Hand-over note: visit to a builder of control boxes for pumps and conveyors

The customer needs a key-operated rotary cam switch for the front of his boxes. It makes and breaks all three lines of a small motor together, and only someone with a key may work it. Cleaners and passers-by have been starting machines.

What he asks for:
- Three poles, 400 V AC, 20 A. Impulse rating 6 kV, so at least 5.5 mm of air across an open pole.
- Two positions, OFF and ON, both of which stay put. The key comes out at OFF only. All his switches share one key, and each comes with a spare. It deters misuse; it isn't a security lock.
- Users turn the switch slowly, and that must not draw out the arc as it breaks the current.
- It turns with two fingers: no more than 0.7 N m at the key. People will force it at the end of its travel, so allow for 2 N m there.
- It goes into a plain round hole of 22.3 to 22.7 mm for a 22 mm device to IEC 60947-5-1, in sheet 1 to 4 mm thick. There is no notch to stop it turning.
- Room behind the panel: 54 mm wide, 64 mm high, 62 mm deep, without the wires.
- Six screw terminals for copper wire of 1 to 2.5 mm², tightened to 0.8 N m. The electrician works from behind, with the switch already in the panel.
- The front gets hosed down: IP65 there. The inside of the box is dry.
- Under 180 g with both keys, since some doors are only 1 mm sheet.

We expect 20,000 a year. It is a middle-priced product: he compares prices, but won't take one that feels loose.

**Design reasoning**

## What the brief turns into

- **Open pole:** 5.5 mm of air, inside a block at most 54 mm wide.
- **Break:** the moment of opening must not depend on the hand.
- **Forced key:** 2 N m runs through key, plug, stops and housing into the panel, where a round hole gives no grip.
- **Wiring:** six screws reached from behind, through whatever lies behind them.

## Fitting three poles behind a 22 mm hole

| Choice | Taken | Weighed against it | Why the other loses |
|---|---|---|---|
| Poles | two chambers to a wafer, two wafers | one pole to a wafer, three wafers | one more 8.3 mm wafer makes 63.9 mm deep; the limit is 62 |
| Contacts | bridge with two gaps of 3 mm | one gap of 5.5 mm | cam radius and travel each grow by 2.5 mm a side: about 58 mm wide; the limit is 54 |
| Break | detent springs throw the cams | cams fixed to the key | a slow hand holds the arc |
| Lock | flat tumblers inside the plug | pins and drivers in the shell | round the tumblers the shell is at most 2.8 mm thick |
| Lock carrier | glass-filled polyamide | die-cast zinc | over four times as dense, and some doors are only 1 mm sheet |

The wafers are alike, the second turned half a turn. One of the four chambers stays empty, which costs less than a second wafer mould.

## Contacts that a cam holds open

At OFF the cam's lobe, radius 8.6, holds the follower and bridge outward. At ON the lobe turns away and a spring closes the bridge. The base circle lies 3.5 mm lower: 3 mm of gap and 0.5 mm for wear. The follower is then free, so the spring alone sets the contact force.

The spring has 0.45 mm wire, a mean diameter of 3.95 and 6.5 coils, so about 1.04 N/mm. Closed, it is 4.1 mm shorter than free: 4.3 N, or 2.1 N a contact. The copper bridge is 4.8 x 1.2 mm at its waist, so it carries 20 A at 3.5 A/mm². The tips are silver-nickel, welded on.

## Taking the break out of the user's hand

Four sliders press into a four-pointed star wheel. Its crest comes at 45 degrees of wheel travel, and the contacts part at 40. On the way to OFF they therefore stay shut until the wheel is over the crest and the springs take charge. Worn by 0.5 mm, though, they part at about 46, play aside; the cams' flanks must move to keep the lead. The coupler leaves the wheel 20 degrees of free travel, so the wheel jumps ahead of the key and each gap opens to about 1.4 mm at once.

Each detent spring gives 12 N in the valley and 29 N on the crest. Four springs, a mean of 20.5 N and a lift of 2.84 mm over 0.785 rad make 0.30 N m on average and 0.36 at the peak, without friction. I estimate 0.4 to 0.6 N m at the key when greased. Opposed sliders also keep side load off the hubs.

At OFF that free travel alone would leave the key loose over 20 degrees. So each of the coupler's two lugs holds a 2 mm ball, which a spring presses into a hollow in the lock shell's back, 8.8 mm from the axis. With 1.8 N a ball and flanks of 45 degrees, the catch holds the key with 2 x 1.8 x 8.8 = 32 N mm, or about 0.03 N m, without friction. It lets go after 5 degrees, before the wheel is picked up. From there on the greased balls add about 0.01 N m of drag.

A flat steel shaft, 6 x 4 mm, carries the turn to both cams. They fit it in two positions, half a turn apart, and both are right. If a pole jams at 2 N m, the shaft sees 2000 / (0.231 x 6 x 4²) = 90 MPa.

## Two newton metres with nothing to hold on to

The coupler's two lugs meet ribs in the detent housing, 90 degrees apart. At the lug tips, 11 mm out, the force is 2000 / 22 = 91 N each. With 3.5 mm of lever, that bends a root 5 mm wide and 3.7 deep to about 21 MPa.

Two pointed jack screws then keep the body from turning in the hole. They bear on the panel's back 21.2 mm from the axis, so each must hold 2000 / 42.4 = 47 N sideways. At 0.1 N m an M3 screw presses with about 0.1 / (0.2 x 0.003) = 170 N. The points bite, so they don't rely on friction alone. The screws lean 15 degrees outward, so that a screwdriver passes the block.

## Terminals reached through the stack

The terminal screws slant 30 degrees, heads to the rear. Channels 6.3 mm wide run to them through the pieces behind. The half turn of the second wafer staggers its terminals, so they leave the first wafer's channels free. Hoods over the screws nest in the piece behind and lengthen the insulation at the seams. Saddle plates are coined onto the screws' necks and lift with them. On each side of the screw, a way 2.5 mm wide takes the wire.

## Keeping the hose out

The flange squeezes a gasket against the panel's back, so water that follows the thread gets no further. One O-ring seals the shell in the carrier. Another seals the plug behind the tumblers, with its 1.5 mm cord squeezed to 1.25. The keyway is blind.

## Materials and processes at 20,000 a year

| Pieces | Material | Process, and what it asks |
|---|---|---|
| Covers, wafers, detent housing, lock carrier | PA6-GF30, V0 for the arc | injection moulding: draft, cored lumps; slides for the carrier's thread |
| Cams; star wheel | PA6 V0; PA6 | moulding: gates off the sliding faces |
| Followers, spring seats, coupler | PBT-GF30 V0 | moulding |
| Sliders | acetal | moulding |
| Lock shell, plug | zinc, nickel plated | die casting; seal bore reamed, seal groove turned |
| Ring nut | aluminium A380 | die casting, then drilled and tapped |
| Terminals, tumblers; bridges | brass C260; copper ETP | stamping: webs about as wide as the strip is thick |
| Brackets; clamp plates | steel C45, hardened; DC01 | stamping |
| Keys | nickel silver | stamping; groove milled |
| Shaft | steel C45 | cut from flat bar |
| Contact tips | silver-nickel | pressed and sintered |
| Springs | spring steel; stainless for the tumblers | coiled |
| Gasket, label | NBR, polyester film | die cut |

All screws, the plug's clip, the catch's balls, the O-rings and the split ring are bought.

## Building it from the rear cover up

1. Weld tips to terminals and bridges; fit clamps and screws.
2. Stack the wafers on the rear cover one at a time, and load each with its cam, terminals and poles from the front. Push the shaft through.
3. Load the detent housing with star wheel, sliders and springs, greased. Close it with the front cover, turn it over onto the stack and drive two tie screws from the rear.
4. Load the plug with seal, springs and tumblers; slide it into shell and carrier; fit the clip.
5. Add coupler, the catch's springs and balls, lock and label. Screw on the brackets; their screws also hold the lock. Add jack screws, gasket, nut and keys.

## Check against the brief

| Target | Verdict |
|---|---|
| 5.5 mm of air, 6 kV | air not shown: 2 x 3 = 6 mm, but 5.6 with the play of cam and terminals; moulding tolerances to be added, and the cam's lobe raised if they take over 0.1; impulse to be tested |
| 20 A, three lines together | temperature rise and switching a motor to be tested; like cams part all poles at 40 degrees, but their spread is to be measured |
| Two held positions; key out at OFF only; one key, one spare | poles held at both, by valleys 90 degrees apart, and the key at OFF by its catch, but not met in between, where both can rest too; key met: the shell's bore traps the tumblers once the plug turns; one code, two keys |
| Break independent of the hand | not met if friction reaches about 0.2, as the wheel may then stall, nor surely with contacts worn by 0.5 mm, which may part before the crest; when greased, each gap jumps to 1.4 mm, but the rest can wait for the hand; to be tested |
| Key torque up to 0.7 N m | estimate 0.4 to 0.6; to be tested |
| 2 N m at the stops | lugs at 21 MPa; the coupler's 2.4 mm walls at the ends of the plug's tail to be worked out; the whole path, from key blade to jack points, to be tested |
| Hole 22.3 to 22.7, sheet 1 to 4 | met: nose 22; on 4 mm sheet the nut ends inside the nose |
| 54 x 64 x 62 mm | met: 48 wide, 56.3 over the jack screws, 55.6 to the tie screws' heads |
| Wire 1 to 2.5 mm², 0.8 N m, from behind | room met: 2.5 x 2.6 mm beside the screw, for a stranded wire of about 2.2; access met: channels of 6.3 for heads of 5.6; torque to be tested |
| IP65 at the front | to be tested |
| Under 180 g | 150 g expected; to be weighed |
| Middle price | not costed |

Weak spots that stay open:
- **Closing.** The contacts close at hand speed. Only the break is thrown. If a motor's starting current welds them in the test, the closing must be thrown too.
- **Resting on the crest.** The wheel can stay within a few degrees of it, with the poles shut. The brief allows no third position: the star needs a sharper crest.
- **Key just off OFF.** Between 5 and 20 degrees the key turns freely and can be left there, with the poles open. It feels loose, which the customer won't take: the catch must draw it home from 20 degrees.

## Poles that may not open

- **Grease.** If friction reaches about 0.2, the wheel may stall with the poles partly open, and the arc may burn on. Star, springs, cams and free travel must be worked out anew, to throw the poles clear of the arc at that friction too; the key will turn harder, and 0.7 N m is the limit.
- **Welded contacts.** The cam pushes the bridge off, but copper at 250 MPa takes at most about 87 N a tip before the bridge bends. A hard weld may stay shut, and the key still come out. Everything from the coupler to the terminals, the plastic hubs too, must be made so strong that at 2 N m a weld breaks or stops the key short of OFF, to be tested with tips fixed together; thicker copper takes room from the contact spring.

The model that follows has neither of these two changes yet. Both hold up its release, for safety.

design.py (build123d, millimetres) builds the pieces and their assembly, and ends with product, the parts list, where each made piece names the folder of its shop programs. Its other words: bodies: what moves as one, the first standing still; joins: how the copies of a body hold; joints: a tree, each at 0 in the pose drawn; after: joints that move first; holds_by: the pair that keeps a setting, or hand, or load; stops: copies that meet at the end of a range; followers: pushed along until they touch; springs: their two ends; order: each copy with the way it comes from, and how far; show: about six seconds of the product at work; stands: false if it is held, hung or bolted down; mounted: what a wall, door or bench holds; comes_out: pulls right out; pushed: stays until it is moved on; in_place: wound, tied or threaded where it sits; yearly: how many are made in a year; spec: the ratings, loads, sizes and flows of such a product; turn: leaves its place by turning; tools: tool points with their payload. Part 1 of 2:

FILE: design.py
"""Key-operated rotary cam switch: three poles, 20 A, OFF/ON, for a 22 mm panel hole. Drawn at OFF.

Pieces are built with x to the right, y up and z along the switch's axis, toward the key.
"""
from contextlib import contextmanager
from math import copysign, cos, radians, sin, sqrt, tan

from build123d import *


AXIS_HEIGHT = 28.2
THROW = 90  # OFF to ON, clockwise
DRAFT, FULL_DRAFT = 0.5, 1
PLAY, RUN = 0.1, 0.15  # play on each side of what sits, and of what runs
WALL, SKIN = 2, 0.8

# Contact block: front cover, two like wafers half a turn apart, rear cover
HALF_W, HALF_H = 24, 22.5
FRONT, PITCH, REAR = 4.7, 8.3, 6.7
ROOM = 6.8  # depth of a wafer's chambers
SLOT_X, SLOT_Y = 2.8, 10
TERMINAL_X = INNER, OUTER = -7.7, 19
MOUTH_X, MOUTH_DEPTH, MOUTH_RELIEF = 4, 5.1, 1.1  # the mouths are as wide as the clamps behind them, 2.5 beside the screw
HOOD_X, HOOD_Y, HOOD = ((INNER - MOUTH_X - SKIN, -SLOT_X), (OUTER - MOUTH_X - SKIN, HALF_W)), 10.7, 4.3  # hoods over the screws nest in the piece behind
FLAP_X, FLAP, BARRIER = OUTER + MOUTH_X, 3.8, 2  # the wall beside the outer terminals laps over both seams, for 6.3 of creepage
CHANNEL_D = 6.3  # way of the screwdriver
WINDOW_Y, LIP_X, LIP = 4, 23.2, 1.5
NOTCH_X, NOTCH_Y, TONGUE, TONGUE_T = 22.2, (5.5, 8.7), 3, 0.9
CAM_ROOM_X, CHAMBER_X, CHAMBER_Y, POCKET_Y, POCKET_DEPTH, RAMP_Y = 9.1, 21.3, 7.6, (9.9, 16.8), 7.4, 15.3
TIE_Y, BRACKET_SCREW_D = 15, 2.5
TIE_D, TIE_SINK, PILOT, CLEAR_D, BOSS, SLEEVE_D = 2.9, 1.3, 9, 3.2, 3.2, 5.2

# Current path
STRIP, BEND_R = 1.2, 1
PAD_X, PAD_Y, PAD_Z, PAD_TILT = 4.9, 13.8, -5.5, 30
PAD_HEEL, PAD_ROOT, PAD_TOE, PAD_END, PAD_R = -3.7, -2.2, 3.2, 3.8, 0.6
COLLAR, M3, M3_PITCH, WIRE_WAY, TUNNEL = 1.2, 3, 0.5, 2.7, 6  # screw clamp to IEC 60947-1, for two wires of 1 to 2.5 mm2
CLAMP_FLAT, CLAMP_L, CLAMP_T, CLAMP_R, CLAMP_OPEN, WING, WING_TILT = 4.7, 5.6, 0.8, 0.5, 2.6, 0.9, 20
CLAMP_Z = BEND_R * (1 - cos(radians(WING_TILT))) + WING * sin(radians(WING_TILT))
CLAMP_HOLE, COIN_D, COIN_DEPTH, NECK_D, NECK_L = 2.7, 4.2, 0.1, 2.6, 1
SCREW_L, SCREW_POINT, SCREW_TIP = 6, 0.35, 2.3
CONTACT_X, LEG_Y, CRANK_Y, CRANK = 11, 3.2, 7.3, {INNER: 40, OUTER: 65}
TIP_Y, TIP_D, TIP_H, TIP_DOME = 5.2, 4, 0.8, 15
GAP, WEAR = 3, 0.5  # two gaps in series: 6 of air, for 6 kV
BRIDGE_X = CONTACT_X + STRIP / 2 + 2 * TIP_H + GAP
BRIDGE_L, BRIDGE_W, WAIST, PEG_D, PEG_H = 14.8, 6, 4.8, 2.4, 0.6
GUIDE_Y, KEEL, FORK = 2, 0.6, 1.8
CUP_X, SEAT_X, SEAT_FLANGE_X, SEAT_FLANGE_Y = 18.5, 22.3, 20.3, 5.1
CONTACT_SPRING = {"wire": 0.45, "outer": 4.4, "active_coils": 6.5, "free_length": 12, "fitted_length": SEAT_X - BRIDGE_X - STRIP}  # 2.1 N a contact

# Drive and detent. The contacts stay shut over the star's crest at 45 degrees and part at 40,
# where the detent springs throw the cams ahead of the key by LOST_MOTION. Greased, the key takes about 0.5 N m.
SHAFT_W, SHAFT_T, SHAFT_L, SHAFT_Z = 6, 4, 25, PLAY - FRONT - 2 * PITCH
CAM_R, CAM_T, CAM_BORE, CAM_FLANK, CAM_ROUND = 8.6, 4.2, 10, 7, 2
CAM_BASE = CAM_R - GAP - WEAR
CAM_ARCS = [(CAM_BASE, -45, CAM_FLANK), (CAM_R, -10, CAM_R), (CAM_R, 5, CAM_FLANK), (CAM_BASE, 40, CAM_BASE)]
STAR_TIP, STAR_ROOT, STAR_FLANK, STAR_ROUND, STAR_BORE, WEB_BORE = 8, 4.8, 5, 1, 9, 15
DETENT_ROOM, SLIDER_W, SLIDER_L, SLIDER_T, SLIDER_R, SLIDER_POINT, SLIDER_LIFT = 5.6, 7.4, 8, 5.2, 1, 53, 2.9
FLANK_CENTRE = RadiusArc((STAR_ROOT, 0), Vector(STAR_TIP, 0).rotate(Axis.Z, THROW / 2), -STAR_FLANK).arc_center
SLIDER_X = FLANK_CENTRE.X + sqrt((STAR_FLANK + SLIDER_R) ** 2 - FLANK_CENTRE.Y**2)
SLIDER_SEAT, SLIDER_PEG_D, SLIDER_PEG, GUIDE_END, DETENT_SEAT_X = 1.85, 3.4, 5, 17.3, 17.7
DETENT_SPRING = {"wire": 0.75, "outer": 5.2, "active_coils": 6, "free_length": 11.7, "fitted_length": DETENT_SEAT_X - SLIDER_X - SLIDER_SEAT}  # ground ends
WEB_Z = DETENT_ROOM + 1.1
COUPLER_Z, COUPLER_H, COUPLER_D, LUG_R, LUG_W, STOP_T = WEB_Z + PLAY, 3.7, 15, 11, 5, 2.5
LOST_MOTION, DOG_R, DOG_FROM, DOG_ARC = 20, (4.7, 7.3), 70, 40

# Drum, lock carrier and ring nut; heights from the carrier's back
DRUM_D, DRUM = 37.8, 13.5
LABEL_T, LABEL_W, LABEL_ARC = 0.1, 12.9, 340
SPIGOT_D, SPIGOT = 6, 3
FLANGE_D, FLANGE = 38.4, 11.8
NOSE_D, NOSE_PITCH, NOSE_END = 22, 1, 21.7  # 22 mm device to IEC 60947-5-1, thread M22 x 1
RECESS_Y, RECESS_Z = 11.1, 7
NUT_D, NUT_H, NUT_BEVEL, NUT_LEAD, FLUTES, FLUTE = 28.3, 3.8, 0.7, 0.1, 72, 0.3
GASKET_D, GASKET_BORE, GASKET_T, LAND_D, LAND_T = 26, 21.8, 1.5, 25, 1.5  # it seals between the flange's land and the panel's back
BRACKET_W, BRACKET_T, BRACKET_FOOT, KNEE, KNEE_R = 6.2, 1.5, 3.2, 2.9, 2.3
EAR_TILT, EAR_HOLE, EAR_W, EAR_L, EAR_R = 15, 3.8, 6.8, 7.2, 2.4
EAR_COLLAR, FOOT_HOLE = 1.2, 2.7
JACK_L, JACK_OUT, JACK_POINT, JACK_TIP = 15, 3.6, 1.8, 0.4
HEAD_D, HEAD_H, HEAD_R = 5.6, 2.4, 1.2
CROSS_L, CROSS_W, CROSS_CORE, CROSS_TIP, CROSS_DEPTH = 3, 0.7, 1.5, 1.3, 1.7  # cross recess H1 to ISO 4757

# Disc tumbler lock
BORE, SHELL_D, SHELL_L, LEAD_IN = 12, 17.6, 19.6, 20
RIB_X, RIB_W, RIB_L, GLAND_D, GLAND_MOUTH, GLAND_Z, SHELL_SEAL = 12, 2.5, 2, 19.7, 21, (3.6, 5.8), (17, 1.5)
PLUG_D, FACE_D, PLUG_END, KEY_SEAT = BORE - 0.15, 14.3, 22.1, 21.5
KEYWAY_L, KEYWAY_W, WARD = 19.2, 2.7, 0.6
ENTRY_W, ENTRY_H, ENTRY_Y, FUNNEL, MARK_D, MARK_Y = 3.8, 11.2, 0.7, 30, 1.3, -6
TAIL_D, TAIL_T, TAIL_L, CLIP_D, CLIP_T = 10, 4, 2.8, 7, 0.9
SEAL_Z, SEAL_GROOVE, SEAL_BORE, SEAL_BORE_L, PLUG_SEAL = 1.9, 2, 11, 3.1, (8.5, 1.5)  # the ring passes the tumblers' grooves untouched
TUMBLER_W, TUMBLER_H, TUMBLER_T, TUMBLER_DROP = 5.4, 10.4, 1.2, 1.2
TAB_X, TAB_Y, TAB_H, WELL_X, WELL_Y, WELL_D = 4.3, -1.5, 1.3, 3.6, 2.7, 2
TUMBLER_SPRING = {"wire": 0.16, "outer": 1.6, "active_coils": 10, "free_length": 6.5, "fitted_length": WELL_Y - TAB_Y}

# Catch that holds the key at OFF: balls in the coupler's lugs, and hollows in the lock shell's back. It lets go after 5 degrees.
LUG_TOP, CATCH_R, HOLLOW_D, BALL_D, BALL_LIFT = DRUM - COUPLER_Z - 3 * PLAY, 8.8, 1.6, 2, 0.4
BALL_Z = HOLLOW_D / 2 - BALL_D / sqrt(2)  # from the shell's back, on flanks of 45 degrees
BALL_SEAT = BALL_Z - 0.785
CATCH_SPRING = {"wire": 0.28, "outer": 1.8, "active_coils": 6, "free_length": 5, "fitted_length": BALL_SEAT + DRUM - COUPLER_Z - COUPLER_H + TAIL_L}

# Key: x from its shoulder toward the bow
KEY_T, KEY_BACK, KEY_TOP, KEY_HOLE_X, KEY_HOLE_D = 2.2, -3.8, 3.3, 19.8, 5
HIGH, LOW, FIRST_CUT, CUT_PITCH = 2.5, 1, -4.2, 2.8
CODE = (HIGH, LOW, HIGH, LOW, HIGH)
CUT_X = [FIRST_CUT - CUT_PITCH * i for i in range(len(CODE))]
CUT_FLAT = {HIGH: 0.8, LOW: 1.3}
GROOVE_Y, GROOVE_DEPTH, GROOVE_END, GROOVE_RUNOUT = -2.2, 0.8, 0.5, 3.3
RING_D, RING_WIRE, RING_TURNS = 14.6, 0.6, 1.6
RING_POSE = Location((-2.1, -7.6, 21.7), (-31, -38, 29))
SPARE_POSE = Location((-24.5, -19.6, 23), (23, 7, 11))

# Outlines: x, y and corner radius
KEY_POINT = (-19.1, -1, 0.6)
KEY_BOW = [(0, 4.8, 0.5), (6.4, 4.8, 0.3), (8.6, 9.7, 1), (22.4, 9.7, 1)]
KEY_BLANK = [(0, KEY_TOP, 0), *KEY_BOW, (24.9, 0, 2), *[(x, -y, r) for x, y, r in KEY_BOW[::-1]],
             (0, KEY_BACK, 0), (-16.6, KEY_BACK, 1), KEY_POINT, (-14.8, KEY_TOP, 1)]
KEY_CUTS = [(-2.6, KEY_TOP), (-3.5, HIGH), *[(x + side * CUT_FLAT[y] / 2, y) for x, y in zip(CUT_X, CODE) for side in (1, -1)][1:-1], (-17, HIGH)]
BRIDGE_END = [(WAIST / 2, GUIDE_Y, 0.2), (BRIDGE_W / 2, GUIDE_Y, 0.5), (BRIDGE_W / 2, BRIDGE_L / 2, 1.5)]
BRIDGE_HALF = BRIDGE_END + [(-x, y, r) for x, y, r in BRIDGE_END[::-1]]
BRIDGE_BLANK = BRIDGE_HALF + [(-x, -y, r) for x, y, r in BRIDGE_HALF]
EAR_SIDE = [(BRACKET_W / 2, 1, 0), (EAR_W / 2, 1.6, 0), (EAR_W / 2, EAR_L, EAR_R)]
EAR_BLANK = EAR_SIDE + [(-x, y, r) for x, y, r in EAR_SIDE[::-1]]
KNURL = [tuple(Vector(NUT_D / 2 - depth, 0).rotate(Axis.Z, (i + part) * 360 / FLUTES))[:2] for i in range(FLUTES) for part, depth in ((-0.2, 0), (0.2, 0), (0.5, FLUTE))]

PAD = Pos(0, PAD_Y, PAD_Z) * Rot(PAD_TILT, 180, 0)  # a terminal's clamping face, z along its screw
BEND_ENDS = [(PAD * Pos(0, y, -STRIP - BEND_R - run)).position for y, run in ((PAD_ROOT, 0), (PAD_TOE, 0), (PAD_TOE, 2.2))]
LEG_BLANK = [*[(p.Y, p.Z, 0) for p in BEND_ENDS], (LEG_Y, BEND_ENDS[2].Z, 1.5), (LEG_Y, -ROOM, 0.6), (CRANK_Y - PLAY, -ROOM, 0.6), (CRANK_Y - PLAY, BEND_ENDS[0].Z, 0)]
PAD_FLAT = PAD_X - STRIP / 2 - BEND_R
PAD_BLANK = [(PAD_FLAT, PAD_ROOT, 0), (PAD_FLAT - 0.6, PAD_ROOT, 0), (PAD_FLAT - 0.6, PAD_HEEL, PAD_R), (-PAD_END, PAD_HEEL, PAD_R), (-PAD_END, PAD_TOE, PAD_R), (PAD_FLAT, PAD_TOE, 0)]
EAR = Pos(0, KNEE, BRACKET_T + KNEE_R) * Rot(EAR_TILT, 0, 0) * Pos(0, 0, -BRACKET_T - KNEE_R)  # back of a bracket's ear


def tumbler_blank(cut):
    """Outline and window. High tumblers are closed frames, which bear forcing; low ones are forks, which rise past the key's back."""
    x, y, gate = TUMBLER_W / 2, TUMBLER_H / 2, KEY_T / 2 + 2 * PLAY
    sill = KEY_BACK - 2 * PLAY if cut == HIGH else -y
    window = [(-gate, sill, 0.2), (-gate, cut, 0.2), (gate, cut, 0.2), (gate, sill, 0.2)]
    rim = [(x, -y, 0.5), (x, TAB_Y - TAB_H, 0.3), (TAB_X, TAB_Y - TAB_H, 0.6), (TAB_X, TAB_Y, 0.2), (x, TAB_Y, 0.1), (x, y, 0.6), (-x, y, 0.6), (-x, -y, 0.5)]
    return (rim, window) if cut == HIGH else (rim + window, None)


def outline(corners, mode=Mode.ADD):
    """Sketches a polygon with rounded corners."""
    with BuildLine(mode=Mode.PRIVATE) as line:
        FilletPolyline(*[c[:2] for c in corners], radius=[c[2] for c in corners], close=True)
    make_face(line.edges(), mode=mode)


def lobes(arcs, count):
    """Sketches a ring of convex arcs, each given by the radius and angle at which it starts, and its own radius."""
    starts = [(Vector(r, 0).rotate(Axis.Z, angle + i * 360 / count), radius) for i in range(count) for r, angle, radius in arcs]
    with BuildLine(mode=Mode.PRIVATE) as line:
        for (start, radius), (end, _) in zip(starts, starts[1:] + starts[:1]):
            RadiusArc(start, end, -radius)
    make_face(line.edges())


def crank_line(x):
    """Middle line of the leg of the upper terminal at x, seen on edge."""
    leg, contact, angle, r = x - PAD_X, copysign(CONTACT_X, x), radians(CRANK[x]), BEND_R + STRIP / 2
    knee = CRANK_Y + r * tan(angle / 2)
    with BuildLine(mode=Mode.PRIVATE) as line:
        FilletPolyline((contact, LEG_Y), (contact, knee), (leg, knee + abs(leg - contact) / tan(angle)), (leg, BEND_ENDS[1].Y), radius=r)
    return line.wire()


def crank(x, width):
    """Sketches a band along that line."""
    make_face(crank_line(x).offset_2d(width / 2).edges())


def pair(x0, x1, y0, y1, mode=Mode.ADD):
    """Sketches a rectangle and its twin below the axis."""
    with Locations(*[((x0 + x1) / 2, side * (y0 + y1) / 2) for side in (1, -1)]):
        Rectangle(abs(x1 - x0), y1 - y0, mode=mode)


def four(x0, x1, y0, y1, mode=Mode.ADD):
    """Sketches a rectangle in each quadrant."""
    pair(x0, x1, y0, y1, mode)
    pair(-x0, -x1, y0, y1, mode)


def ties(d):
    """Sketches a circle on each tie screw's axis."""
    with Locations((0, TIE_Y), (0, -TIE_Y)):
        Circle(d / 2)


@contextmanager
def boss(z0, z1, angle=DRAFT, on=Plane.XY, mode=Mode.ADD):
    """Opens a sketch, and extrudes it from z0 to z1, narrowing by the draft angle."""
    with BuildSketch() as sketch:
        yield sketch
    for face in sketch.faces():
        prism = Solid.extrude(face, (0, 0, z1 - z0))
        if angle:
            prism = prism.draft(prism.faces().filter_by(Plane.XY, reverse=True), Plane.XY, angle if z1 > z0 else -angle)
        add(on.offset(z0) * prism, mode=mode)


def pocket(z0, z1, angle=DRAFT, on=Plane.XY):
    return boss(z0, z1, angle, on, Mode.SUBTRACT)


def slanted(x0, x1, y0, y1, depth, profile):
    """A drafted block, cut to a side profile that is drawn on the terminal's pad, and its twin below the axis."""
    with BuildPart(mode=Mode.PRIVATE) as block:
        with boss(0, -depth):
            pair(x0, x1, y0, y1)
        with BuildSketch(Plane.YZ):
            Polygon(*[tuple((PAD * Pos(0, y, z)).position)[1:] for y, z in profile], align=None)
        extrude(amount=HALF_W, both=True, mode=Mode.INTERSECT)
        mirror(about=Plane.XZ)
    return block.part


def dogs(r0, r1, arc):
    """Sketches two opposed sectors of a ring."""
    for start in (DOG_FROM, DOG_FROM + 180):
        Polygon((0, 0), *[Vector(2 * r1, 0).rotate(Axis.Z, start + angle) for angle in (0, arc)], align=None)
    Circle(r0, mode=Mode.SUBTRACT)
    Circle(r1, mode=Mode.INTERSECT)


def pads(x, z=0):
    return [Pos(x, 0, z) * Rot(0, 0, turn) * PAD for turn in (0, 180)]


def nest(flap):
    """What takes the wafer in front: notches for its hoods, screwdriver channels, four tongues, and flaps over the seam."""
    with pocket(0, -HOOD - PLAY):
        pair(0, -HOOD_X[0][0] + PLAY, HOOD_Y - PLAY, HALF_H + 1)
        pair(-HALF_W - 1, -HOOD_X[1][0] + PLAY, HOOD_Y - PLAY, HALF_H + 1)
    for x in TERMINAL_X:
        for pad in pads(-x, PITCH) + pads(x, 2 * PITCH):
            with pocket(0, 4 * PITCH, 0, Plane(pad)), Locations((0, CHANNEL_D)):
                SlotCenterToCenter(2 * CHANNEL_D, CHANNEL_D, rotation=90)
    with boss(0, TONGUE):  # they locate and don't snap; the tie screws hold the stack
        four(NOTCH_X + PLAY, NOTCH_X + PLAY + TONGUE_T, NOTCH_Y[0] + PLAY, NOTCH_Y[1] - PLAY)
    with boss(0, flap):
        pair(FLAP_X, HALF_W, NOTCH_Y[1] - 2 * PLAY, HALF_H)
    with boss(0, BARRIER):
        pair(OUTER - M3, HALF_W, NOTCH_Y[1] - 2 * PLAY, POCKET_Y[0])


def back(z, notch, side):
    """What meets the wafer behind: room for its tongues and flaps, lips over its windows, and a ramp in each wire mouth."""
    with pocket(*notch):
        four(NOTCH_X, HALF_W + 1, *NOTCH_Y)
    with pocket(z, z + FLAP + 2 * PLAY):
        pair(side * (FLAP_X - PLAY), side * (HALF_W + 1), NOTCH_Y[1] - 3 * PLAY, HALF_H + 1)
    with pocket(z, z + BARRIER + PLAY):
        pair(side * (OUTER - M3 - PLAY), side * (HALF_W + 1), NOTCH_Y[1] - 3 * PLAY, POCKET_Y[0] + PLAY)
    with boss(z, z - LIP):
        four(LIP_X, HALF_W - PLAY, 0, WINDOW_Y - PLAY)
    toe, behind = PAD_TOE + PLAY, -STRIP - PLAY
    ramp = [(0, behind), (toe, behind), (toe, 0), (HALF_H, 0), (0, -PITCH)]
    for x in TERMINAL_X:  # the ramp holds the pad down, shuts the room behind it and leads the wire onto it
        add(Pos(side * x, 0, z) * slanted(-PAD_END, PAD_END, RAMP_Y, HALF_H - WALL, ROOM, ramp))


def wafer_body():
    with BuildPart() as body:
        with boss(0, -PITCH):
            Rectangle(2 * HALF_W, 2 * HALF_H)
            pair(-SLOT_X, SLOT_X, SLOT_Y, HALF_H, Mode.SUBTRACT)
        with boss(0, -PITCH - HOOD):
            for span in HOOD_X:
                pair(*span, HOOD_Y, HALF_H)
        with boss(0, -PITCH - REAR):
            pair(FLAP_X, HALF_W, HOOD_Y, HALF_H)
        back(-PITCH, (-PITCH, TONGUE + PLAY - PITCH), -1)
    return body.part


def tunnels():
    """Slanted rooms of the screws' heads."""
    with BuildPart() as rooms:
        with BuildSketch(*[pad for x in TERMINAL_X for pad in pads(x)]):
            Rectangle(TUNNEL, TUNNEL)
        extrude(amount=PITCH + HOOD)
    return rooms.part


def make_wafer():
    slot, half, top = STRIP / 2 + PLAY, TUNNEL / 2, CLAMP_Z + CLAMP_T + CLAMP_OPEN
    clamp_room = [(-half, -STRIP), (-half, top), (half, top), (half + 1, WIRE_WAY), (HALF_H, WIRE_WAY)]
    with BuildPart() as wafer:
        add(wafer_body())
        nest(FLAP)
        with pocket(0, -ROOM):  # cam room and contact chambers; the follower's guides stand between line and load
            Rectangle(2 * CAM_ROOM_X, 2 * CHAMBER_Y)
            four(CONTACT_X - slot, CHAMBER_X, 0, CHAMBER_Y)
            four(CAM_R, BRIDGE_X - GAP - WEAR - 2 * PLAY, 0, LEG_Y - PLAY, Mode.SUBTRACT)
            Circle(CAM_R + 2 * RUN)
            four(CHAMBER_X, HALF_W + 1, 0, WINDOW_Y)
        with pocket(0, -ROOM - KEEL):  # guides and floor groove of the followers
            Rectangle(2 * CUP_X, 2 * GUIDE_Y + PLAY)
        for x in TERMINAL_X:  # slot of the leg, seat of the pad, and walled room of clamp and wire
            with pocket(0, BEND_ENDS[0].Z - PLAY):
                crank(x, 2 * slot)
                pair(-HALF_W, HALF_W, TIP_Y, PAD_Y, Mode.INTERSECT)
                mirror(about=Plane.XZ)
            seat = [(-PITCH, 0), (PITCH, 0), (0, -HALF_H)]
            add(slanted(x - PAD_X - slot, x + MOUTH_X, BEND_ENDS[0].Y - 2 * PLAY, POCKET_Y[1], POCKET_DEPTH, seat), mode=Mode.SUBTRACT)
            add(slanted(x - PAD_FLAT + 0.4, x + MOUTH_X, *POCKET_Y, POCKET_DEPTH, seat), mode=Mode.SUBTRACT)
            add(slanted(x - MOUTH_X, x + MOUTH_X, POCKET_Y[0], HALF_H + 1, PITCH + HOOD, clamp_room), mode=Mode.SUBTRACT)
            with pocket(0, -MOUTH_DEPTH):
                pair(x - MOUTH_X, x + MOUTH_X, PAD_Y, HALF_H + 1)
        with boss(-ROOM, 1.4 - ROOM):  # ridges that keep the spring seats in their windows
            four(SEAT_FLANGE_X - 1, SEAT_FLANGE_X - RUN, ROOM / 2 + PLAY, SEAT_FLANGE_Y)
        add(tunnels(), mode=Mode.SUBTRACT)
        Hole(CAM_BORE / 2)
    return wafer.part


def make_front_cover():
    with BuildPart() as cover:
        with boss(-FRONT, 0):
            Rectangle(2 * HALF_W, 2 * HALF_H)
        chamfer(cover.edges().group_by(Axis.Z)[-1], 0.3)
        with boss(-FRONT, -FRONT - HOOD):  # blank hoods fill the first wafer's notches
            for x0, x1 in HOOD_X:
                pair(-x0 - PLAY, -x1, HOOD_Y, HALF_H)
        with boss(-FRONT, -FRONT - HOOD - LIP):
            for x in TERMINAL_X:
                pair(-x - CHANNEL_D / 2 + PLAY, -x + CHANNEL_D / 2 - PLAY, HALF_H - 1.5, HALF_H)
        back(-FRONT, (0, -FRONT), 1)
        with boss(-FRONT, -FRONT - HOOD):  # plugs round the tie screws cover the seam beside the terminals
            pair(RUN - SLOT_X, BOSS, HOOD_Y, TIE_Y + SLOT_X)
        with pocket(-FRONT - HOOD, -WALL):  # coring, between ribs that hold terminals and followers down
            four(1, CONTACT_X - 1, 1, CHAMBER_Y)
            four(CONTACT_X + 1, CHAMBER_X - 1, 1, CHAMBER_Y)
            four(-HOOD_X[0][0] + PLAY, HOOD_X[1][0] - PLAY, RAMP_Y, HALF_H - WALL)
            Circle(STAR_BORE / 2 + WALL, mode=Mode.SUBTRACT)
            for x in TERMINAL_X:
                pair(-x - 2.8, -x + 2.8, HOOD_Y + 1, HALF_H - WALL)
                pair(x - 2.8, x + 2.8, HOOD_Y + 2 * PLAY, RAMP_Y - 2 * PLAY)
                pair(x - 0.5, x + 0.5, RAMP_Y + WALL, HALF_H - WALL + 2 * PLAY)
        with pocket(-FRONT, MOUTH_RELIEF - FRONT):
            for x in TERMINAL_X:
                pair(x - MOUTH_X, x + MOUTH_X, HALF_H - WALL, HALF_H + 1)
        with pocket(0, -SPIGOT - PLAY):
            ties(SPIGOT_D + 2 * PLAY)
        with Locations((0, TIE_Y), (0, -TIE_Y)):
            Hole(CLEAR_D / 2)
        Hole(STAR_BORE / 2)
    return cover.part


def make_rear_cover():
    with BuildPart() as cover:
        with boss(0, -REAR):
            Rectangle(2 * HALF_W, 2 * HALF_H)
        nest(PITCH - REAR - 2 * PLAY)
        with pocket(0, -HOOD - PLAY):
            pair(-SLOT_X, SLOT_X, HOOD_Y - PLAY, HALF_H + 1)
            Rectangle(2 * CHAMBER_X, 2 * NOTCH_Y[1] - 1)  # coring, and room for the last wafer's ramps
            Circle(SHAFT_T / 2, mode=Mode.SUBTRACT)  # the shaft ends on this post
            for x in TERMINAL_X:
                pair(x - MOUTH_X, x + MOUTH_X, HOOD_Y - PLAY, HALF_H - WALL + 2 * PLAY)
        with pocket(0, -REAR):
            pair(-HALF_W - 1, PLAY - FLAP_X, HOOD_Y - PLAY, HALF_H + 1)
        with pocket(0, -LIP - PLAY):
            four(LIP_X - PLAY, HALF_W + 1, 0, WINDOW_Y)
        with boss(-HOOD - PLAY, 0):  # solid pads under the tie screws' heads, and their sleeves
            pair(-BOSS, SLOT_X - PLAY, SLOT_Y, TIE_Y + SLOT_X)
        with boss(0, HOOD + WALL):
            ties(SLEEVE_D)
        with pocket(-REAR, TIE_SINK - REAR):
            ties(HEAD_D + 2 * PLAY)
        with pocket(HOOD + WALL, -REAR):
            ties(CLEAR_D + 2 * PLAY)
    return cover.part


def make_upper_terminal(x):
    pad = Plane(pads(x)[0])
    with BuildPart() as terminal:
        with BuildSketch():
            crank(x, STRIP)
        extrude(amount=-PITCH)
        with BuildSketch(Plane.YZ):
            outline(LEG_BLANK)
        extrude(amount=HALF_W, both=True, mode=Mode.INTERSECT)
        with BuildSketch(pad):
            outline(PAD_BLANK)
        flat = extrude(amount=STRIP, dir=-pad.z_dir)
        revolve(flat.faces().sort_by(Axis.X)[0], Axis(pad.from_local_coords((PAD_FLAT, 0, -STRIP - BEND_R)), pad.y_dir), 90)
        with BuildSketch(pad):
            Circle((M3 + STRIP) / 2)
        extrude(amount=-STRIP - COLLAR)
        with Locations(pad):
            Hole(M3 / 2, STRIP + COLLAR)
    return terminal.part


def make_lower_terminal(x):
    return make_upper_terminal(x).mirror(Plane.XZ)


def make_clamp_plate(hole=CLAMP_HOLE, coined=True):
    """Saddle whose wings press the wires toward the screw; coined shut on the screw's neck, so that it lifts with it."""
    half, wing = CLAMP_L / 2, Plane(Pos(CLAMP_FLAT / 2, 0, -BEND_R) * Rot(0, WING_TILT, 0) * Pos(0, 0, BEND_R))
    with BuildPart() as plate:
        with BuildSketch():
            pair(0, CLAMP_FLAT / 2, 0, half)
        extrude(amount=CLAMP_T)
        revolve(plate.faces().sort_by(Axis.X)[-1], Axis((CLAMP_FLAT / 2, 0, -BEND_R), (0, 1, 0)), WING_TILT)
        with BuildSketch(wing):
            outline([(0, -half, 0), (WING, -half, CLAMP_R), (WING, half, CLAMP_R), (0, half, 0)])
        extrude(amount=CLAMP_T, dir=wing.z_dir)
        mirror(about=Plane.YZ)
        Hole(hole / 2)
        if coined:
            with pocket(0, COIN_DEPTH, 0):
                Circle(COIN_D / 2)
    return plate.part


def make_contact_tip():  # domed button of silver-nickel 90/10, resistance welded
    with BuildPart() as tip:
        with BuildSketch():
            Circle(TIP_D / 2)
        extrude(amount=2 * TIP_H)
        with Locations((0, 0, TIP_H - TIP_DOME)):
            Sphere(TIP_DOME, mode=Mode.INTERSECT)
    return tip.part


def make_bridge():
    with BuildPart() as bridge:
        with BuildSketch():
            outline(BRIDGE_BLANK)
        extrude(amount=STRIP)
        for z, mode in ((STRIP, Mode.ADD), (0, Mode.SUBTRACT)):  # half-sheared peg for the spring
            with BuildSketch(Plane.XY.offset(z)):
                Circle(PEG_D / 2)
            extrude(amount=PEG_H, mode=mode)
    return bridge.part


def make_follower():  # its keel runs in the wafer's floor
    length, half = BRIDGE_X - CAM_R, GUIDE_Y - PLAY
    with BuildPart() as follower:
        with BuildSketch(Plane.XY.offset(ROOM / 2 - PLAY)):
            pair(half, length + FORK, 0, half)
            with Locations((half, 0)):
                Circle(half)
        extrude(amount=2 * PLAY - ROOM - KEEL)
        with BuildSketch(Plane.XZ):  # fork for the bridge's waist, and coring
            pair(length, length + FORK, 0, WAIST / 2 + PLAY)
            with Locations((length / 2 + 0.3, 0)):
                Circle(WALL / 2)
        extrude(amount=half, both=True, mode=Mode.SUBTRACT)
    return follower.part


def make_spring_seat():
    """Dark insert that shuts a side window; its cup holds the contact spring, and its flanges bear on the wall."""
    with BuildPart() as seat:
        with BuildSketch():
            pair(CUP_X - SEAT_X, 0, 0, ROOM / 2 - PLAY)
            pair(SEAT_FLANGE_X - SEAT_X, LIP_X - PLAY - SEAT_X, 0, WINDOW_Y - 1.5 * PLAY)
            pair(SEAT_FLANGE_X - SEAT_X, CHAMBER_X - PLAY / 2 - SEAT_X, 0, SEAT_FLANGE_Y)
        extrude(amount=ROOM / 2 - PLAY, both=True)
        with BuildSketch(Plane.XY.offset(PLAY - ROOM / 2)):
            pair(0, HALF_W - PLAY - SEAT_X, 0, WINDOW_Y - 1.5 * PLAY)
        extrude(amount=ROOM - LIP - 2 * PLAY)
        with pocket(CUP_X - SEAT_X, 0, FULL_DRAFT, Plane.YZ):
            Circle(CONTACT_SPRING["outer"] / 2 + 2 * PLAY)
    return seat.part


def make_shaft():  # bright flat bar, on which a cam fits only in its two like positions
    with BuildPart() as shaft:
        with BuildSketch():
            Rectangle(SHAFT_W, SHAFT_T)
        extrude(amount=SHAFT_L)
    return shaft.part


def shaft_seat(z0, z1):
    """The shaft's seat in a hub, with a lead-in at the back."""
    with pocket(z0, z1, 0):
        Rectangle(SHAFT_W + PLAY, SHAFT_T + PLAY)
    with pocket(z0, z0 + 1, LEAD_IN):
        Rectangle(SHAFT_W + 0.4, SHAFT_T + 0.4)


def make_cam():
    with BuildPart() as cam:
        with boss(PLAY - ROOM, PLAY - ROOM + CAM_T) as disc:  # the lobes hold the poles open
            lobes(CAM_ARCS, 2)
            fillet(disc.vertices().sort_by_distance((0, 0, 0))[4:], CAM_ROUND)
        with boss(-PITCH, -PLAY, 0):
            Circle(CAM_BORE / 2 - PLAY)
        shaft_seat(-PITCH, 0)
    return cam.part


def make_star_wheel():
    with BuildPart() as wheel:
        with boss(DETENT_ROOM - PLAY, PLAY) as star:
            lobes([(STAR_TIP, 0, STAR_FLANK), (STAR_ROOT, THROW / 2, STAR_FLANK)], 360 // THROW)
            fillet(star.vertices().sort_by_distance((0, 0, 0))[4:], STAR_ROUND)
            fillet(star.vertices().sort_by_distance((0, 0, 0))[:4], STAR_ROUND / 2)
        for z0, z1, bore in ((PLAY, -FRONT, STAR_BORE), (DETENT_ROOM - PLAY, WEB_Z, WEB_BORE)):
            with boss(z0, z1):
                Circle(bore / 2 - PLAY)
        with boss(WEB_Z, WEB_Z + COUPLER_H):
            dogs(*DOG_R, DOG_ARC)
        shaft_seat(-FRONT, SHAFT_Z + SHAFT_L + 3 * PLAY)
        with pocket(PLAY, DETENT_ROOM - PLAY, FULL_DRAFT), PolarLocations(STAR_TIP - 2.5, 360 // THROW):  # coring
            Circle(0.9)
    return wheel.part


def make_slider():
    half, point = SLIDER_W / 2, SLIDER_R / sin(radians(SLIDER_POINT))
    shoulder = half / tan(radians(SLIDER_POINT)) - point
    with BuildPart() as slider:
        with BuildSketch():
            outline([(-point, 0, SLIDER_R), (shoulder, -half, 0.5), (SLIDER_L, -half, 0), (SLIDER_L, half, 0), (shoulder, half, 0.5)])
            pair(SLIDER_SEAT, SLIDER_L, 0, DETENT_SPRING["outer"] / 2 + RUN, Mode.SUBTRACT)
        extrude(amount=SLIDER_T / 2, both=True)
        with boss(SLIDER_SEAT, SLIDER_SEAT + SLIDER_PEG, 0, Plane.YZ):  # the peg keeps the spring while the detent is open
            Circle(SLIDER_PEG_D / 2)
    return slider.part


def make_coupler():
    with BuildPart() as coupler:
        with boss(COUPLER_H, 0):
            Circle(COUPLER_D / 2)
            Rectangle(2 * LUG_R, LUG_W, rotation=THROW / 2)
        with pocket(0, COUPLER_H):
            dogs(DOG_R[0] - 2 * PLAY, LUG_R, DOG_ARC + LOST_MOTION)
        with pocket(COUPLER_H, COUPLER_H - TAIL_L):
            Circle(TAIL_D / 2 + PLAY)
            Rectangle(2 * TAIL_D, TAIL_T + 2 * PLAY, mode=Mode.INTERSECT)
        with boss(COUPLER_H, LUG_TOP):  # the lugs rise beside the plug's clip, to guide the catch's balls
            Rectangle(2 * LUG_R - 4 * PLAY, LUG_W - 4 * PLAY, rotation=THROW / 2)
            Circle(CLIP_D + RUN, mode=Mode.SUBTRACT)
        with pocket(LUG_TOP, COUPLER_H - TAIL_L), PolarLocations(CATCH_R, 2, THROW / 2):
            Circle(BALL_D / 2 + PLAY)
    return coupler.part


def make_detent_housing():
    inside, guide = DRUM_D / 2 - WALL, SLIDER_W / 2 + RUN
    with BuildPart() as housing:
        for end in (0, DRUM):
            with boss(WEB_Z, end, FULL_DRAFT):
                Circle(DRUM_D / 2)
        with pocket(0, DETENT_ROOM):  # room of the star wheel, the sliders' guides and the springs' seats
            Circle(inside)
            pair(-BOSS, BOSS, TIE_Y - BOSS, DRUM_D, Mode.SUBTRACT)
            with PolarLocations(STAR_TIP - 0.3, len(SLIDERS), THROW / 2):
                Rectangle(inside, 2 * guide + 2.4, align=(Align.MIN, Align.CENTER), mode=Mode.SUBTRACT)
            for side in (1, -1):
                Rectangle(2 * GUIDE_END + PLAY, 2 * guide, rotation=side * THROW / 2)
                Rectangle(2 * DETENT_SEAT_X + PLAY, DETENT_SPRING["outer"] + 2 * RUN, rotation=side * THROW / 2)
        with pocket(DRUM, WEB_Z):  # room of the coupler, with four stop ribs that also back the lock shell
            Circle(inside)
            pair(-BOSS, BOSS, TIE_Y - BOSS, DRUM_D, Mode.SUBTRACT)
            for side in (1, -1):
                with PolarLocations(COUPLER_D / 2, 2, side * THROW / 2), Locations((0, side * (LUG_W + STOP_T) / 2)):
                    Rectangle(inside, STOP_T, align=(Align.MIN, Align.CENTER), mode=Mode.SUBTRACT)
        for face, way, screw in ((0, -1, TIE_D), (DRUM, 1, BRACKET_SCREW_D)):  # spigots with blind pilot holes
            with boss(face, face + way * SPIGOT, FULL_DRAFT):
                ties(SPIGOT_D)
            with pocket(face + way * SPIGOT, face + way * (SPIGOT - PILOT), FULL_DRAFT):
                ties(0.85 * screw)
        Hole(WEB_BORE / 2)
    return housing.part


def make_label():
    with BuildPart() as label:
        with BuildSketch(Plane.XZ):
            pair(DRUM_D / 2, DRUM_D / 2 + LABEL_T, 0, LABEL_W / 2)
        revolve(revolution_arc=LABEL_ARC)
    return label.part


def make_lock_carrier():
    recess = BRACKET_W / 2 + 1.5 * PLAY
    with BuildPart() as carrier:
        with boss(0, FLANGE, FULL_DRAFT):
            Circle(FLANGE_D / 2)
        with boss(FLANGE, NOSE_END, 0):
            Circle(NOSE_D / 2)
        Hole(FACE_D / 2 + 2 * RUN)
        chamfer(carrier.edges().group_by(Axis.Z)[-1], 0.6)
        with pocket(FLANGE, RECESS_Z):
            pair(-recess, recess, RECESS_Y, FLANGE_D)
        with boss(FLANGE - LAND_T, FLANGE):  # the gasket's land runs on over the recesses
            Circle(LAND_D / 2)
        with pocket(0, FLANGE - WALL, FULL_DRAFT):  # coring
            Circle(FLANGE_D / 2 - WALL)
            Circle(RIB_X, mode=Mode.SUBTRACT)
            Rectangle(2 * recess + 3, FLANGE_D, mode=Mode.SUBTRACT)
        with pocket(0, SHELL_L, FULL_DRAFT):  # seat of the lock shell and its ribs
            Circle(SHELL_D / 2 + RUN)
        with pocket(0, GLAND_Z[1], FULL_DRAFT):
            Circle(GLAND_D / 2 + RUN)
        for z0, z1, angle in ((0, RIB_L + 2 * PLAY, 0), (RIB_L + 2 * PLAY, GLAND_Z[1], LEAD_IN)):  # the seal passes the ribs' slots untouched, then meets a cone
            with pocket(z0, z1, angle):
                Circle(GLAND_MOUTH / 2)
        with pocket(0, RIB_L + PLAY):
            Rectangle(2 * RIB_X + 2, RIB_W + 2 * PLAY)
        with pocket(0, SPIGOT + PLAY):
            ties(SPIGOT_D + 2 * PLAY)
        with Locations((0, TIE_Y), (0, -TIE_Y)):
            Hole(CLEAR_D / 2)
    return carrier.part


def make_ring_nut(bore=NOSE_D):  # its thread has a lead-in on both faces
    mouth = NOSE_D / 2 + NUT_LEAD
    lead = (mouth - bore / 2) * tan(radians(30))
    with BuildPart() as nut:
        with boss(0, NUT_H, FULL_DRAFT):
            Polygon(*KNURL, align=None)
        with BuildSketch(Plane.XZ):
            Polygon((mouth, 0), (NUT_D / 2 - NUT_BEVEL + NUT_H, 0), (NUT_D / 2 - NUT_BEVEL, NUT_H), (mouth, NUT_H), (bore / 2, NUT_H - lead), (bore / 2, lead), align=None)
        revolve(mode=Mode.INTERSECT)
    return nut.part


def tube(outer, inner, length):
    with BuildPart() as part:
        with BuildSketch():
            Circle(outer / 2)
            Circle(inner / 2, mode=Mode.SUBTRACT)
        extrude(amount=length)
    return part.part


def make_gasket():
    return tube(GASKET_D, GASKET_BORE, GASKET_T)


def make_spring(sizes):
    return tube(sizes["outer"], sizes["outer"] - 2 * sizes["wire"], sizes["fitted_length"])


def make_bracket():
    half = BRACKET_W / 2
    with BuildPart() as bracket:
        with BuildSketch():
            outline([(half, KNEE, 0), (-half, KNEE, 0), (-half, -BRACKET_FOOT, 0.5), (half, -BRACKET_FOOT, 0.5)])
            Circle(FOOT_HOLE / 2, mode=Mode.SUBTRACT)
        extrude(amount=BRACKET_T)
        revolve(bracket.faces().sort_by(Axis.Y)[-1], Axis((0, KNEE, BRACKET_T + KNEE_R), (1, 0, 0)), EAR_TILT)
        with BuildSketch(EAR):
            outline([(half, 0, 0), *EAR_BLANK, (-half, 0, 0)])
        extrude(amount=BRACKET_T)
        with BuildSketch(EAR * Pos(0, EAR_HOLE)):
            Circle((M3 + BRACKET_T) / 2)
        extrude(amount=-EAR_COLLAR)
        with Locations(EAR * Pos(0, EAR_HOLE)):
            Hole(M3 / 2)
    return bracket.part


def make_screw(d, length, point, tip, head=HEAD_D, high=HEAD_H):
    """Pan head screw with a cross recess."""
    with BuildPart(mode=Mode.PRIVATE) as recess:
        with BuildSketch():
            Rectangle(head, CROSS_W)
            Rectangle(CROSS_W, head)
            Rectangle(CROSS_CORE, CROSS_CORE, rotation=45)
        extrude(amount=-CROSS_DEPTH)
        Cone(CROSS_TIP / 2, CROSS_L / 2, CROSS_DEPTH, align=(Align.CENTER, Align.CENTER, Align.MAX), mode=Mode.INTERSECT)
    with BuildPart() as screw:
        with BuildSketch(Plane.XZ):
            outline([(0, -length, 0), (tip / 2, -length, 0), (d / 2, point - length, 0), (d / 2, 0, 0), (head / 2, 0, 0), (head / 2, high, HEAD_R), (0, high, 0)])
        revolve()
        add(Pos(0, 0, high) * recess.part, mode=Mode.SUBTRACT)
    return screw.part


def make_terminal_screw():
    with BuildPart() as screw:
        add(make_screw(M3, SCREW_L, SCREW_POINT, SCREW_TIP))
        with pocket(0, -NECK_L, 0):
            Circle(M3)
            Circle(NECK_D / 2, mode=Mode.SUBTRACT)
    return screw.part


def make_jack_screw():  # tightened to 0.1 to 0.15 N m, once the ring nut has squeezed the gasket by a fifth
    return make_screw(M3, JACK_L, JACK_POINT, JACK_TIP)


def make_lock_shell(seal_bore=SEAL_BORE):
    cone_end = SEAL_BORE_L + (BORE - SEAL_BORE) / 2 / tan(radians(LEAD_IN))
    with BuildPart() as shell:
        with boss(0, SHELL_L, FULL_DRAFT):
            Circle(SHELL_D / 2)
        with boss(0, GLAND_Z[0], FULL_DRAFT):
            Circle(GLAND_D / 2)
        with boss(0, RIB_L, FULL_DRAFT):
            Rectangle(2 * RIB_X, RIB_W)
        with PolarLocations(CATCH_R, 2, THROW / 2):  # hollows for the catch's balls
            Cone(HOLLOW_D / 2, 0, HOLLOW_D / 2, align=(Align.CENTER, Align.CENTER, Align.MIN), mode=Mode.SUBTRACT)
        with pocket(SHELL_L, GLAND_Z[1] + 1, FULL_DRAFT):  # reliefs even out the wall
            four(TUMBLER_W / 2 + 1.4, SHELL_D, 0, SHELL_D)
            Circle(BORE / 2 + 1.2, mode=Mode.SUBTRACT)
        with pocket(cone_end, SHELL_L, -DRAFT):
            Circle(BORE / 2)
        with pocket(cone_end, 0, LEAD_IN):
            Circle(BORE / 2)
        Hole(seal_bore / 2)
        with pocket(SHELL_L, KEY_SEAT + CUT_X[-1] - 1):  # the tumblers lock in the lower groove, and rise into the upper one as the key passes
            with Locations((0, -TUMBLER_H / 2 - TUMBLER_DROP - PLAY)):
                Rectangle(TUMBLER_W + 0.5, TUMBLER_H + TUMBLER_DROP + HIGH - LOW + 0.5, align=(Align.CENTER, Align.MIN))
    return shell.part


def keyway():
    """The key's way in the plug, with the ward that runs in its groove and the seat of its shoulder."""
    side, low, high = KEYWAY_W / 2, KEY_BACK - PLAY, KEY_TOP + 2 * PLAY
    with BuildPart() as way:
        with boss(KEY_SEAT, KEY_SEAT - KEYWAY_L, DRAFT / 2):
            Polygon((side, low), (side, high), (-side, high), (-side, GROOVE_Y + WARD), (WARD - side, GROOVE_Y), (-side, GROOVE_Y - WARD), (-side, low), align=None)
        with BuildSketch(Plane.YZ), Locations((KEY_POINT[1], KEY_SEAT - KEYWAY_L - 2 * PLAY)):  # its end follows the key's point
            Polygon((0, 0), (PLUG_END, PLUG_END), (-PLUG_END, PLUG_END), align=None)
        extrude(amount=KEYWAY_W, both=True, mode=Mode.INTERSECT)
        with boss(KEY_SEAT, KEY_SEAT - 2.2, FUNNEL), Locations((0, (low + high) / 2)):  # a funnel leads the key in, and onto the ward
            Rectangle(ENTRY_W - 2 * PLAY, high - low + 0.8)
        with boss(PLUG_END, KEY_SEAT, 5):
            with Locations((0, ENTRY_Y)):
                Rectangle(ENTRY_W, ENTRY_H)
            with Locations((0, MARK_Y)):  # position mark
                Circle(MARK_D / 2)
    return way.part


def wells():
    """Rooms of the tumblers' tabs and springs, open below."""
    with BuildPart() as rooms:
        with boss(BORE / 2, -WELL_Y, FULL_DRAFT, Plane.XZ), Locations(*[(WELL_X - 0.2, KEY_SEAT + x) for x in CUT_X]):
            RectangleRounded(WELL_D + 0.4, WELL_D, 0.5)
    return rooms.part


def make_plug(stock=0):
    body, land, seal, tail = PLUG_D / 2, SEAL_BORE / 2 - PLAY, PLUG_SEAL[0] / 2 + stock, COUPLER_Z + COUPLER_H + 2 * RUN - DRUM
    head, cone_end = SHELL_L + RUN, KEY_SEAT + CUT_X[-1] - 1.2
    steps = [(TAIL_D / 2, tail - TAIL_L), (CLIP_D / 2, -CLIP_T - PLAY), (land, -PLAY / 2), (seal, SEAL_Z - SEAL_GROOVE / 2), (land, SEAL_Z + SEAL_GROOVE / 2), (0, SEAL_BORE_L + 0.4)]
    with BuildPart() as plug:
        with BuildSketch(Plane.XZ):  # its body tapers with the shell's cast bore
            Polygon((0, tail - TAIL_L), *[(r, z) for (r, z0), (_, z1) in zip(steps, steps[1:]) for z in (z0, z1)], (body, cone_end),
                    (body + (head - cone_end) * tan(radians(DRAFT)), head), (FACE_D / 2, head), (FACE_D / 2, PLUG_END), (0, PLUG_END), align=None)
        revolve()
        fillet(plug.edges().sort_by(Axis.Z)[-1], 0.4)
        with pocket(tail - TAIL_L, tail, 0):  # driving flats
            pair(-TAIL_D, TAIL_D, TAIL_T / 2, TAIL_D)
        for side in (1, -1):  # tumbler slots
            with pocket(side * (BORE / 2 + PLAY), 0, FULL_DRAFT, Plane.XZ), Locations(*[(0, KEY_SEAT + x) for x in CUT_X]):
                Rectangle(TUMBLER_W + 0.35, TUMBLER_T + 0.35)
        add(wells(), mode=Mode.SUBTRACT)
        add(keyway(), mode=Mode.SUBTRACT)
    return plug.part


def make_tumbler(cut):
    rim, window = tumbler_blank(cut)
    with BuildPart() as tumbler:
        with BuildSketch():
            outline(rim)
            if window:
                outline(window, Mode.SUBTRACT)
        extrude(amount=TUMBLER_T)
    return tumbler.part


def make_key():
    with BuildPart() as key:
        with BuildSketch():
            outline(KEY_BLANK)
            Polygon(*KEY_CUTS[::-1], (KEY_CUTS[-1][0], KEY_TOP), align=None, mode=Mode.SUBTRACT)
            with Locations((KEY_HOLE_X, 0)):
                Circle(KEY_HOLE_D / 2, mode=Mode.SUBTRACT)
        extrude(amount=KEY_T / 2, both=True)
        with BuildSketch(Plane.YZ.offset(GROOVE_END)) as vee:
            Polygon((GROOVE_Y, KEY_T / 2 - GROOVE_DEPTH), (GROOVE_Y + GROOVE_DEPTH, KEY_T / 2), (GROOVE_Y - GROOVE_DEPTH, KEY_T / 2), align=None)
        extrude(amount=-KEYWAY_L - 1, mode=Mode.SUBTRACT)
        loft([vee.sketch.face(), Vertex(GROOVE_END + GROOVE_RUNOUT, GROOVE_Y, KEY_T / 2)], mode=Mode.SUBTRACT)
    return key.part


def make_split_ring():
    lead = RING_WIRE + 0.02
    with BuildPart() as ring:
        with BuildLine():
            coil = Helix(lead, lead * RING_TURNS, (RING_D - RING_WIRE) / 2, center=(0, 0, -lead * RING_TURNS / 2))
        with BuildSketch(Plane(coil @ 0, z_dir=coil % 0)):
            Circle(RING_WIRE / 2)
        sweep(is_frenet=True)
    return ring.part


def make_plug_clip():  # DIN 6799
    with BuildPart() as clip:
        with BuildSketch():
            Circle(CLIP_D)
            Circle(CLIP_D / 2, mode=Mode.SUBTRACT)
            pair(0, CLIP_D, 0, 2.9, Mode.SUBTRACT)
        extrude(amount=CLIP_T)
    return clip.part


def make_o_ring(bore, cord):
    with BuildPart() as seal:
        Torus((bore + cord) / 2, cord / 2)
    return seal.part


def make_catch_ball():
    with BuildPart() as ball:
        Sphere(BALL_D / 2)
    return ball.part

# Places
BLOCK = Pos(0, 0, AXIS_HEIGHT) * Rot(90, 0, 0)
LOCK = BLOCK * Pos(0, 0, DRUM)
BOTH = [Rot(0, 0, 0), Rot(0, 0, 180)]
WAFERS = [BLOCK * Pos(0, 0, -FRONT - i * PITCH) * turn for i, turn in enumerate(BOTH)]
CHAMBERS = [wafer * turn * Pos(0, 0, -ROOM / 2) for wafer in WAFERS for turn in BOTH]
POLES = CHAMBERS[:3]  # the fourth chamber stays empty
CLAMPS = [wafer * pad * Pos(0, 0, CLAMP_Z) for wafer in WAFERS for x in (OUTER, INNER) for pad in pads(x)][:6]
OUTWARD, INWARD = Rot(0, 90, 0), Rot(0, -90, 0)
CONTACT_SPRINGS = [pole * Pos(BRIDGE_X + STRIP, 0, 0) * OUTWARD for pole in POLES]
SLIDERS = [BLOCK * Rot(0, 0, turn) * Pos(SLIDER_X, 0, SLIDER_T / 2 + PLAY) for turn in range(THROW // 2, 360, THROW)]
DETENT_SPRINGS = [place * Pos(SLIDER_SEAT, 0, 0) * OUTWARD for place in SLIDERS]
TUMBLERS = [LOCK * Pos(0, 0, KEY_SEAT + x - TUMBLER_T / 2) for x in CUT_X]
TUMBLER_SPRINGS = [place * Pos(WELL_X, TAB_Y, TUMBLER_T / 2) * Rot(-90, 0, 0) for place in TUMBLERS]
CATCHES = [LOCK * turn * Rot(0, 0, THROW / 2) * Pos(CATCH_R, 0, BALL_Z) for turn in BOTH]
CATCH_SPRINGS = [place * Pos(0, 0, BALL_SEAT - BALL_Z) * Rot(180, 0, 0) for place in CATCHES]
BRACKETS = [LOCK * turn * Pos(0, TIE_Y, RECESS_Z) for turn in BOTH]
JACKS = [place * EAR * Pos(0, EAR_HOLE, BRACKET_T + JACK_OUT - JACK_L) * Rot(180, 0, 0) for place in BRACKETS]
KEY = LOCK * Pos(0, 0, KEY_SEAT)

if __name__ == "__main__":
    wafer, cam, follower, bridge, seat, tip = make_wafer(), make_cam(), make_follower(), make_bridge(), make_spring_seat(), make_contact_tip()
    upper, lower, clamp, slider = make_upper_terminal(OUTER), make_lower_terminal(OUTER), make_clamp_plate(), make_slider()
    bracket, jack, screw, key = make_bracket(), make_jack_screw(), make_terminal_screw(), make_key()
    assembly = Compound(children=[
        BLOCK * make_front_cover(),  # Front cover-1
        *[place * wafer for place in WAFERS],  # Wafer
        BLOCK * Pos(0, 0, -FRONT - 2 * PITCH) * make_rear_cover(),  # Rear cover-1
        BLOCK * Pos(0, 0, SHAFT_Z) * make_shaft(),  # Shaft-1
        *[place * cam for place in WAFERS],  # Cam
        *[pole * Pos(CAM_R, 0, 0) * follower for pole in POLES],  # Follower
        *[pole * Pos(BRIDGE_X, 0, 0) * OUTWARD * bridge for pole in POLES],  # Bridge
        *[pole * Pos(BRIDGE_X, y, 0) * INWARD * tip for pole in POLES for y in (TIP_Y, -TIP_Y)],  # Contact tip
        *[pole * Pos(CONTACT_X + STRIP / 2, y, 0) * OUTWARD * tip for pole in POLES for y in (TIP_Y, -TIP_Y)],  # Contact tip
        *[place * make_spring(CONTACT_SPRING) for place in CONTACT_SPRINGS],  # Contact spring
        *[place * Pos(SEAT_X, 0, 0) * seat for place in CHAMBERS],  # Spring seat
        *[place * upper for place in WAFERS],  # Upper terminal
        *[place * lower for place in WAFERS],  # Lower terminal
        WAFERS[0] * make_upper_terminal(INNER),  # Upper inner terminal-1
        WAFERS[0] * make_lower_terminal(INNER),  # Lower inner terminal-1
        *[place * clamp for place in CLAMPS],  # Clamp plate
        *[place * Pos(0, 0, CLAMP_T + PLAY) * screw for place in CLAMPS],  # Terminal screw
        *[BLOCK * turn * Pos(0, TIE_Y, TIE_SINK - FRONT - 2 * PITCH - REAR) * Rot(180, 0, 0) * make_screw(TIE_D, 32, 2.3, 0.6, 5.5) for turn in BOTH],  # Tie screw
        BLOCK * make_detent_housing(),  # Detent housing-1
        BLOCK * Pos(0, 0, DRUM / 2) * Rot(0, 0, 90 - LABEL_ARC / 2) * make_label(),  # Label-1
        BLOCK * make_star_wheel(),  # Star wheel-1
        *[place * slider for place in SLIDERS],  # Slider
        *[place * make_spring(DETENT_SPRING) for place in DETENT_SPRINGS],  # Detent spring
        BLOCK * Pos(0, 0, COUPLER_Z) * make_coupler(),  # Coupler-1
        *[place * make_spring(CATCH_SPRING) for place in CATCH_SPRINGS],  # Catch spring
        *[place * make_catch_ball() for place in CATCHES],  # Catch ball
        LOCK * make_lock_carrier(),  # Lock carrier-1
        LOCK * make_lock_shell(),  # Lock shell-1
        LOCK * make_plug(),  # Plug-1
        LOCK * Pos(0, 0, SEAL_Z) * make_o_ring(*PLUG_SEAL),  # Plug seal-1
        LOCK * Pos(0, 0, sum(GLAND_Z) / 2) * make_o_ring(*SHELL_SEAL),  # Shell seal-1
        LOCK * Pos(0, 0, -CLIP_T - PLAY / 2) * make_plug_clip(),  # Plug clip-1
        *[place * make_tumbler(HIGH) for place, cut in zip(TUMBLERS, CODE) if cut == HIGH],  # High tumbler
        *[place * make_tumbler(LOW) for place, cut in zip(TUMBLERS, CODE) if cut == LOW],  # Low tumbler
        *[place * make_spring(TUMBLER_SPRING) for place in TUMBLER_SPRINGS],  # Tumbler spring
        *[place * bracket for place in BRACKETS],  # Bracket
        *[place * Pos(0, 0, BRACKET_T) * Rot(0, 0, 60) * make_screw(BRACKET_SCREW_D, 13, 2, 0.5, 4.75, 2.1) for place in BRACKETS],  # Bracket screw
        *[place * jack for place in JACKS],  # Jack screw
        LOCK * Pos(0, 0, FLANGE) * make_gasket(),  # Gasket-1
        LOCK * Pos(0, 0, NOSE_END - NUT_H) * make_ring_nut(),  # Ring nut-1
        KEY * INWARD * key,  # Key-1
        KEY * RING_POSE * make_split_ring(),  # Split ring-1
        KEY * SPARE_POSE * key,  # Key-2
    ])


def at(place, z=0):
    return list((place * Pos(0, 0, z)).position)


def way(place):
    return list(Plane(place).z_dir)


def copies(name, *numbers):
    return [f"{name}-{n}" for n in numbers]


def put(names, side, travel=15, **more):
    return {"put": names, "from": side, "travel": travel, **more}


def group(name, *steps):
    return {"group": name, "steps": list(steps)}


FORE, AFT, UP, DOWN, CENTRE = [0, -1, 0], [0, 1, 0], [0, 0, 1], [0, 0, -1], at(BLOCK)
OUT = {n: way(pole * OUTWARD) for n, pole in enumerate(POLES, 1)}
IN = {n: way(pole * INWARD) for n, pole in enumerate(POLES, 1)}
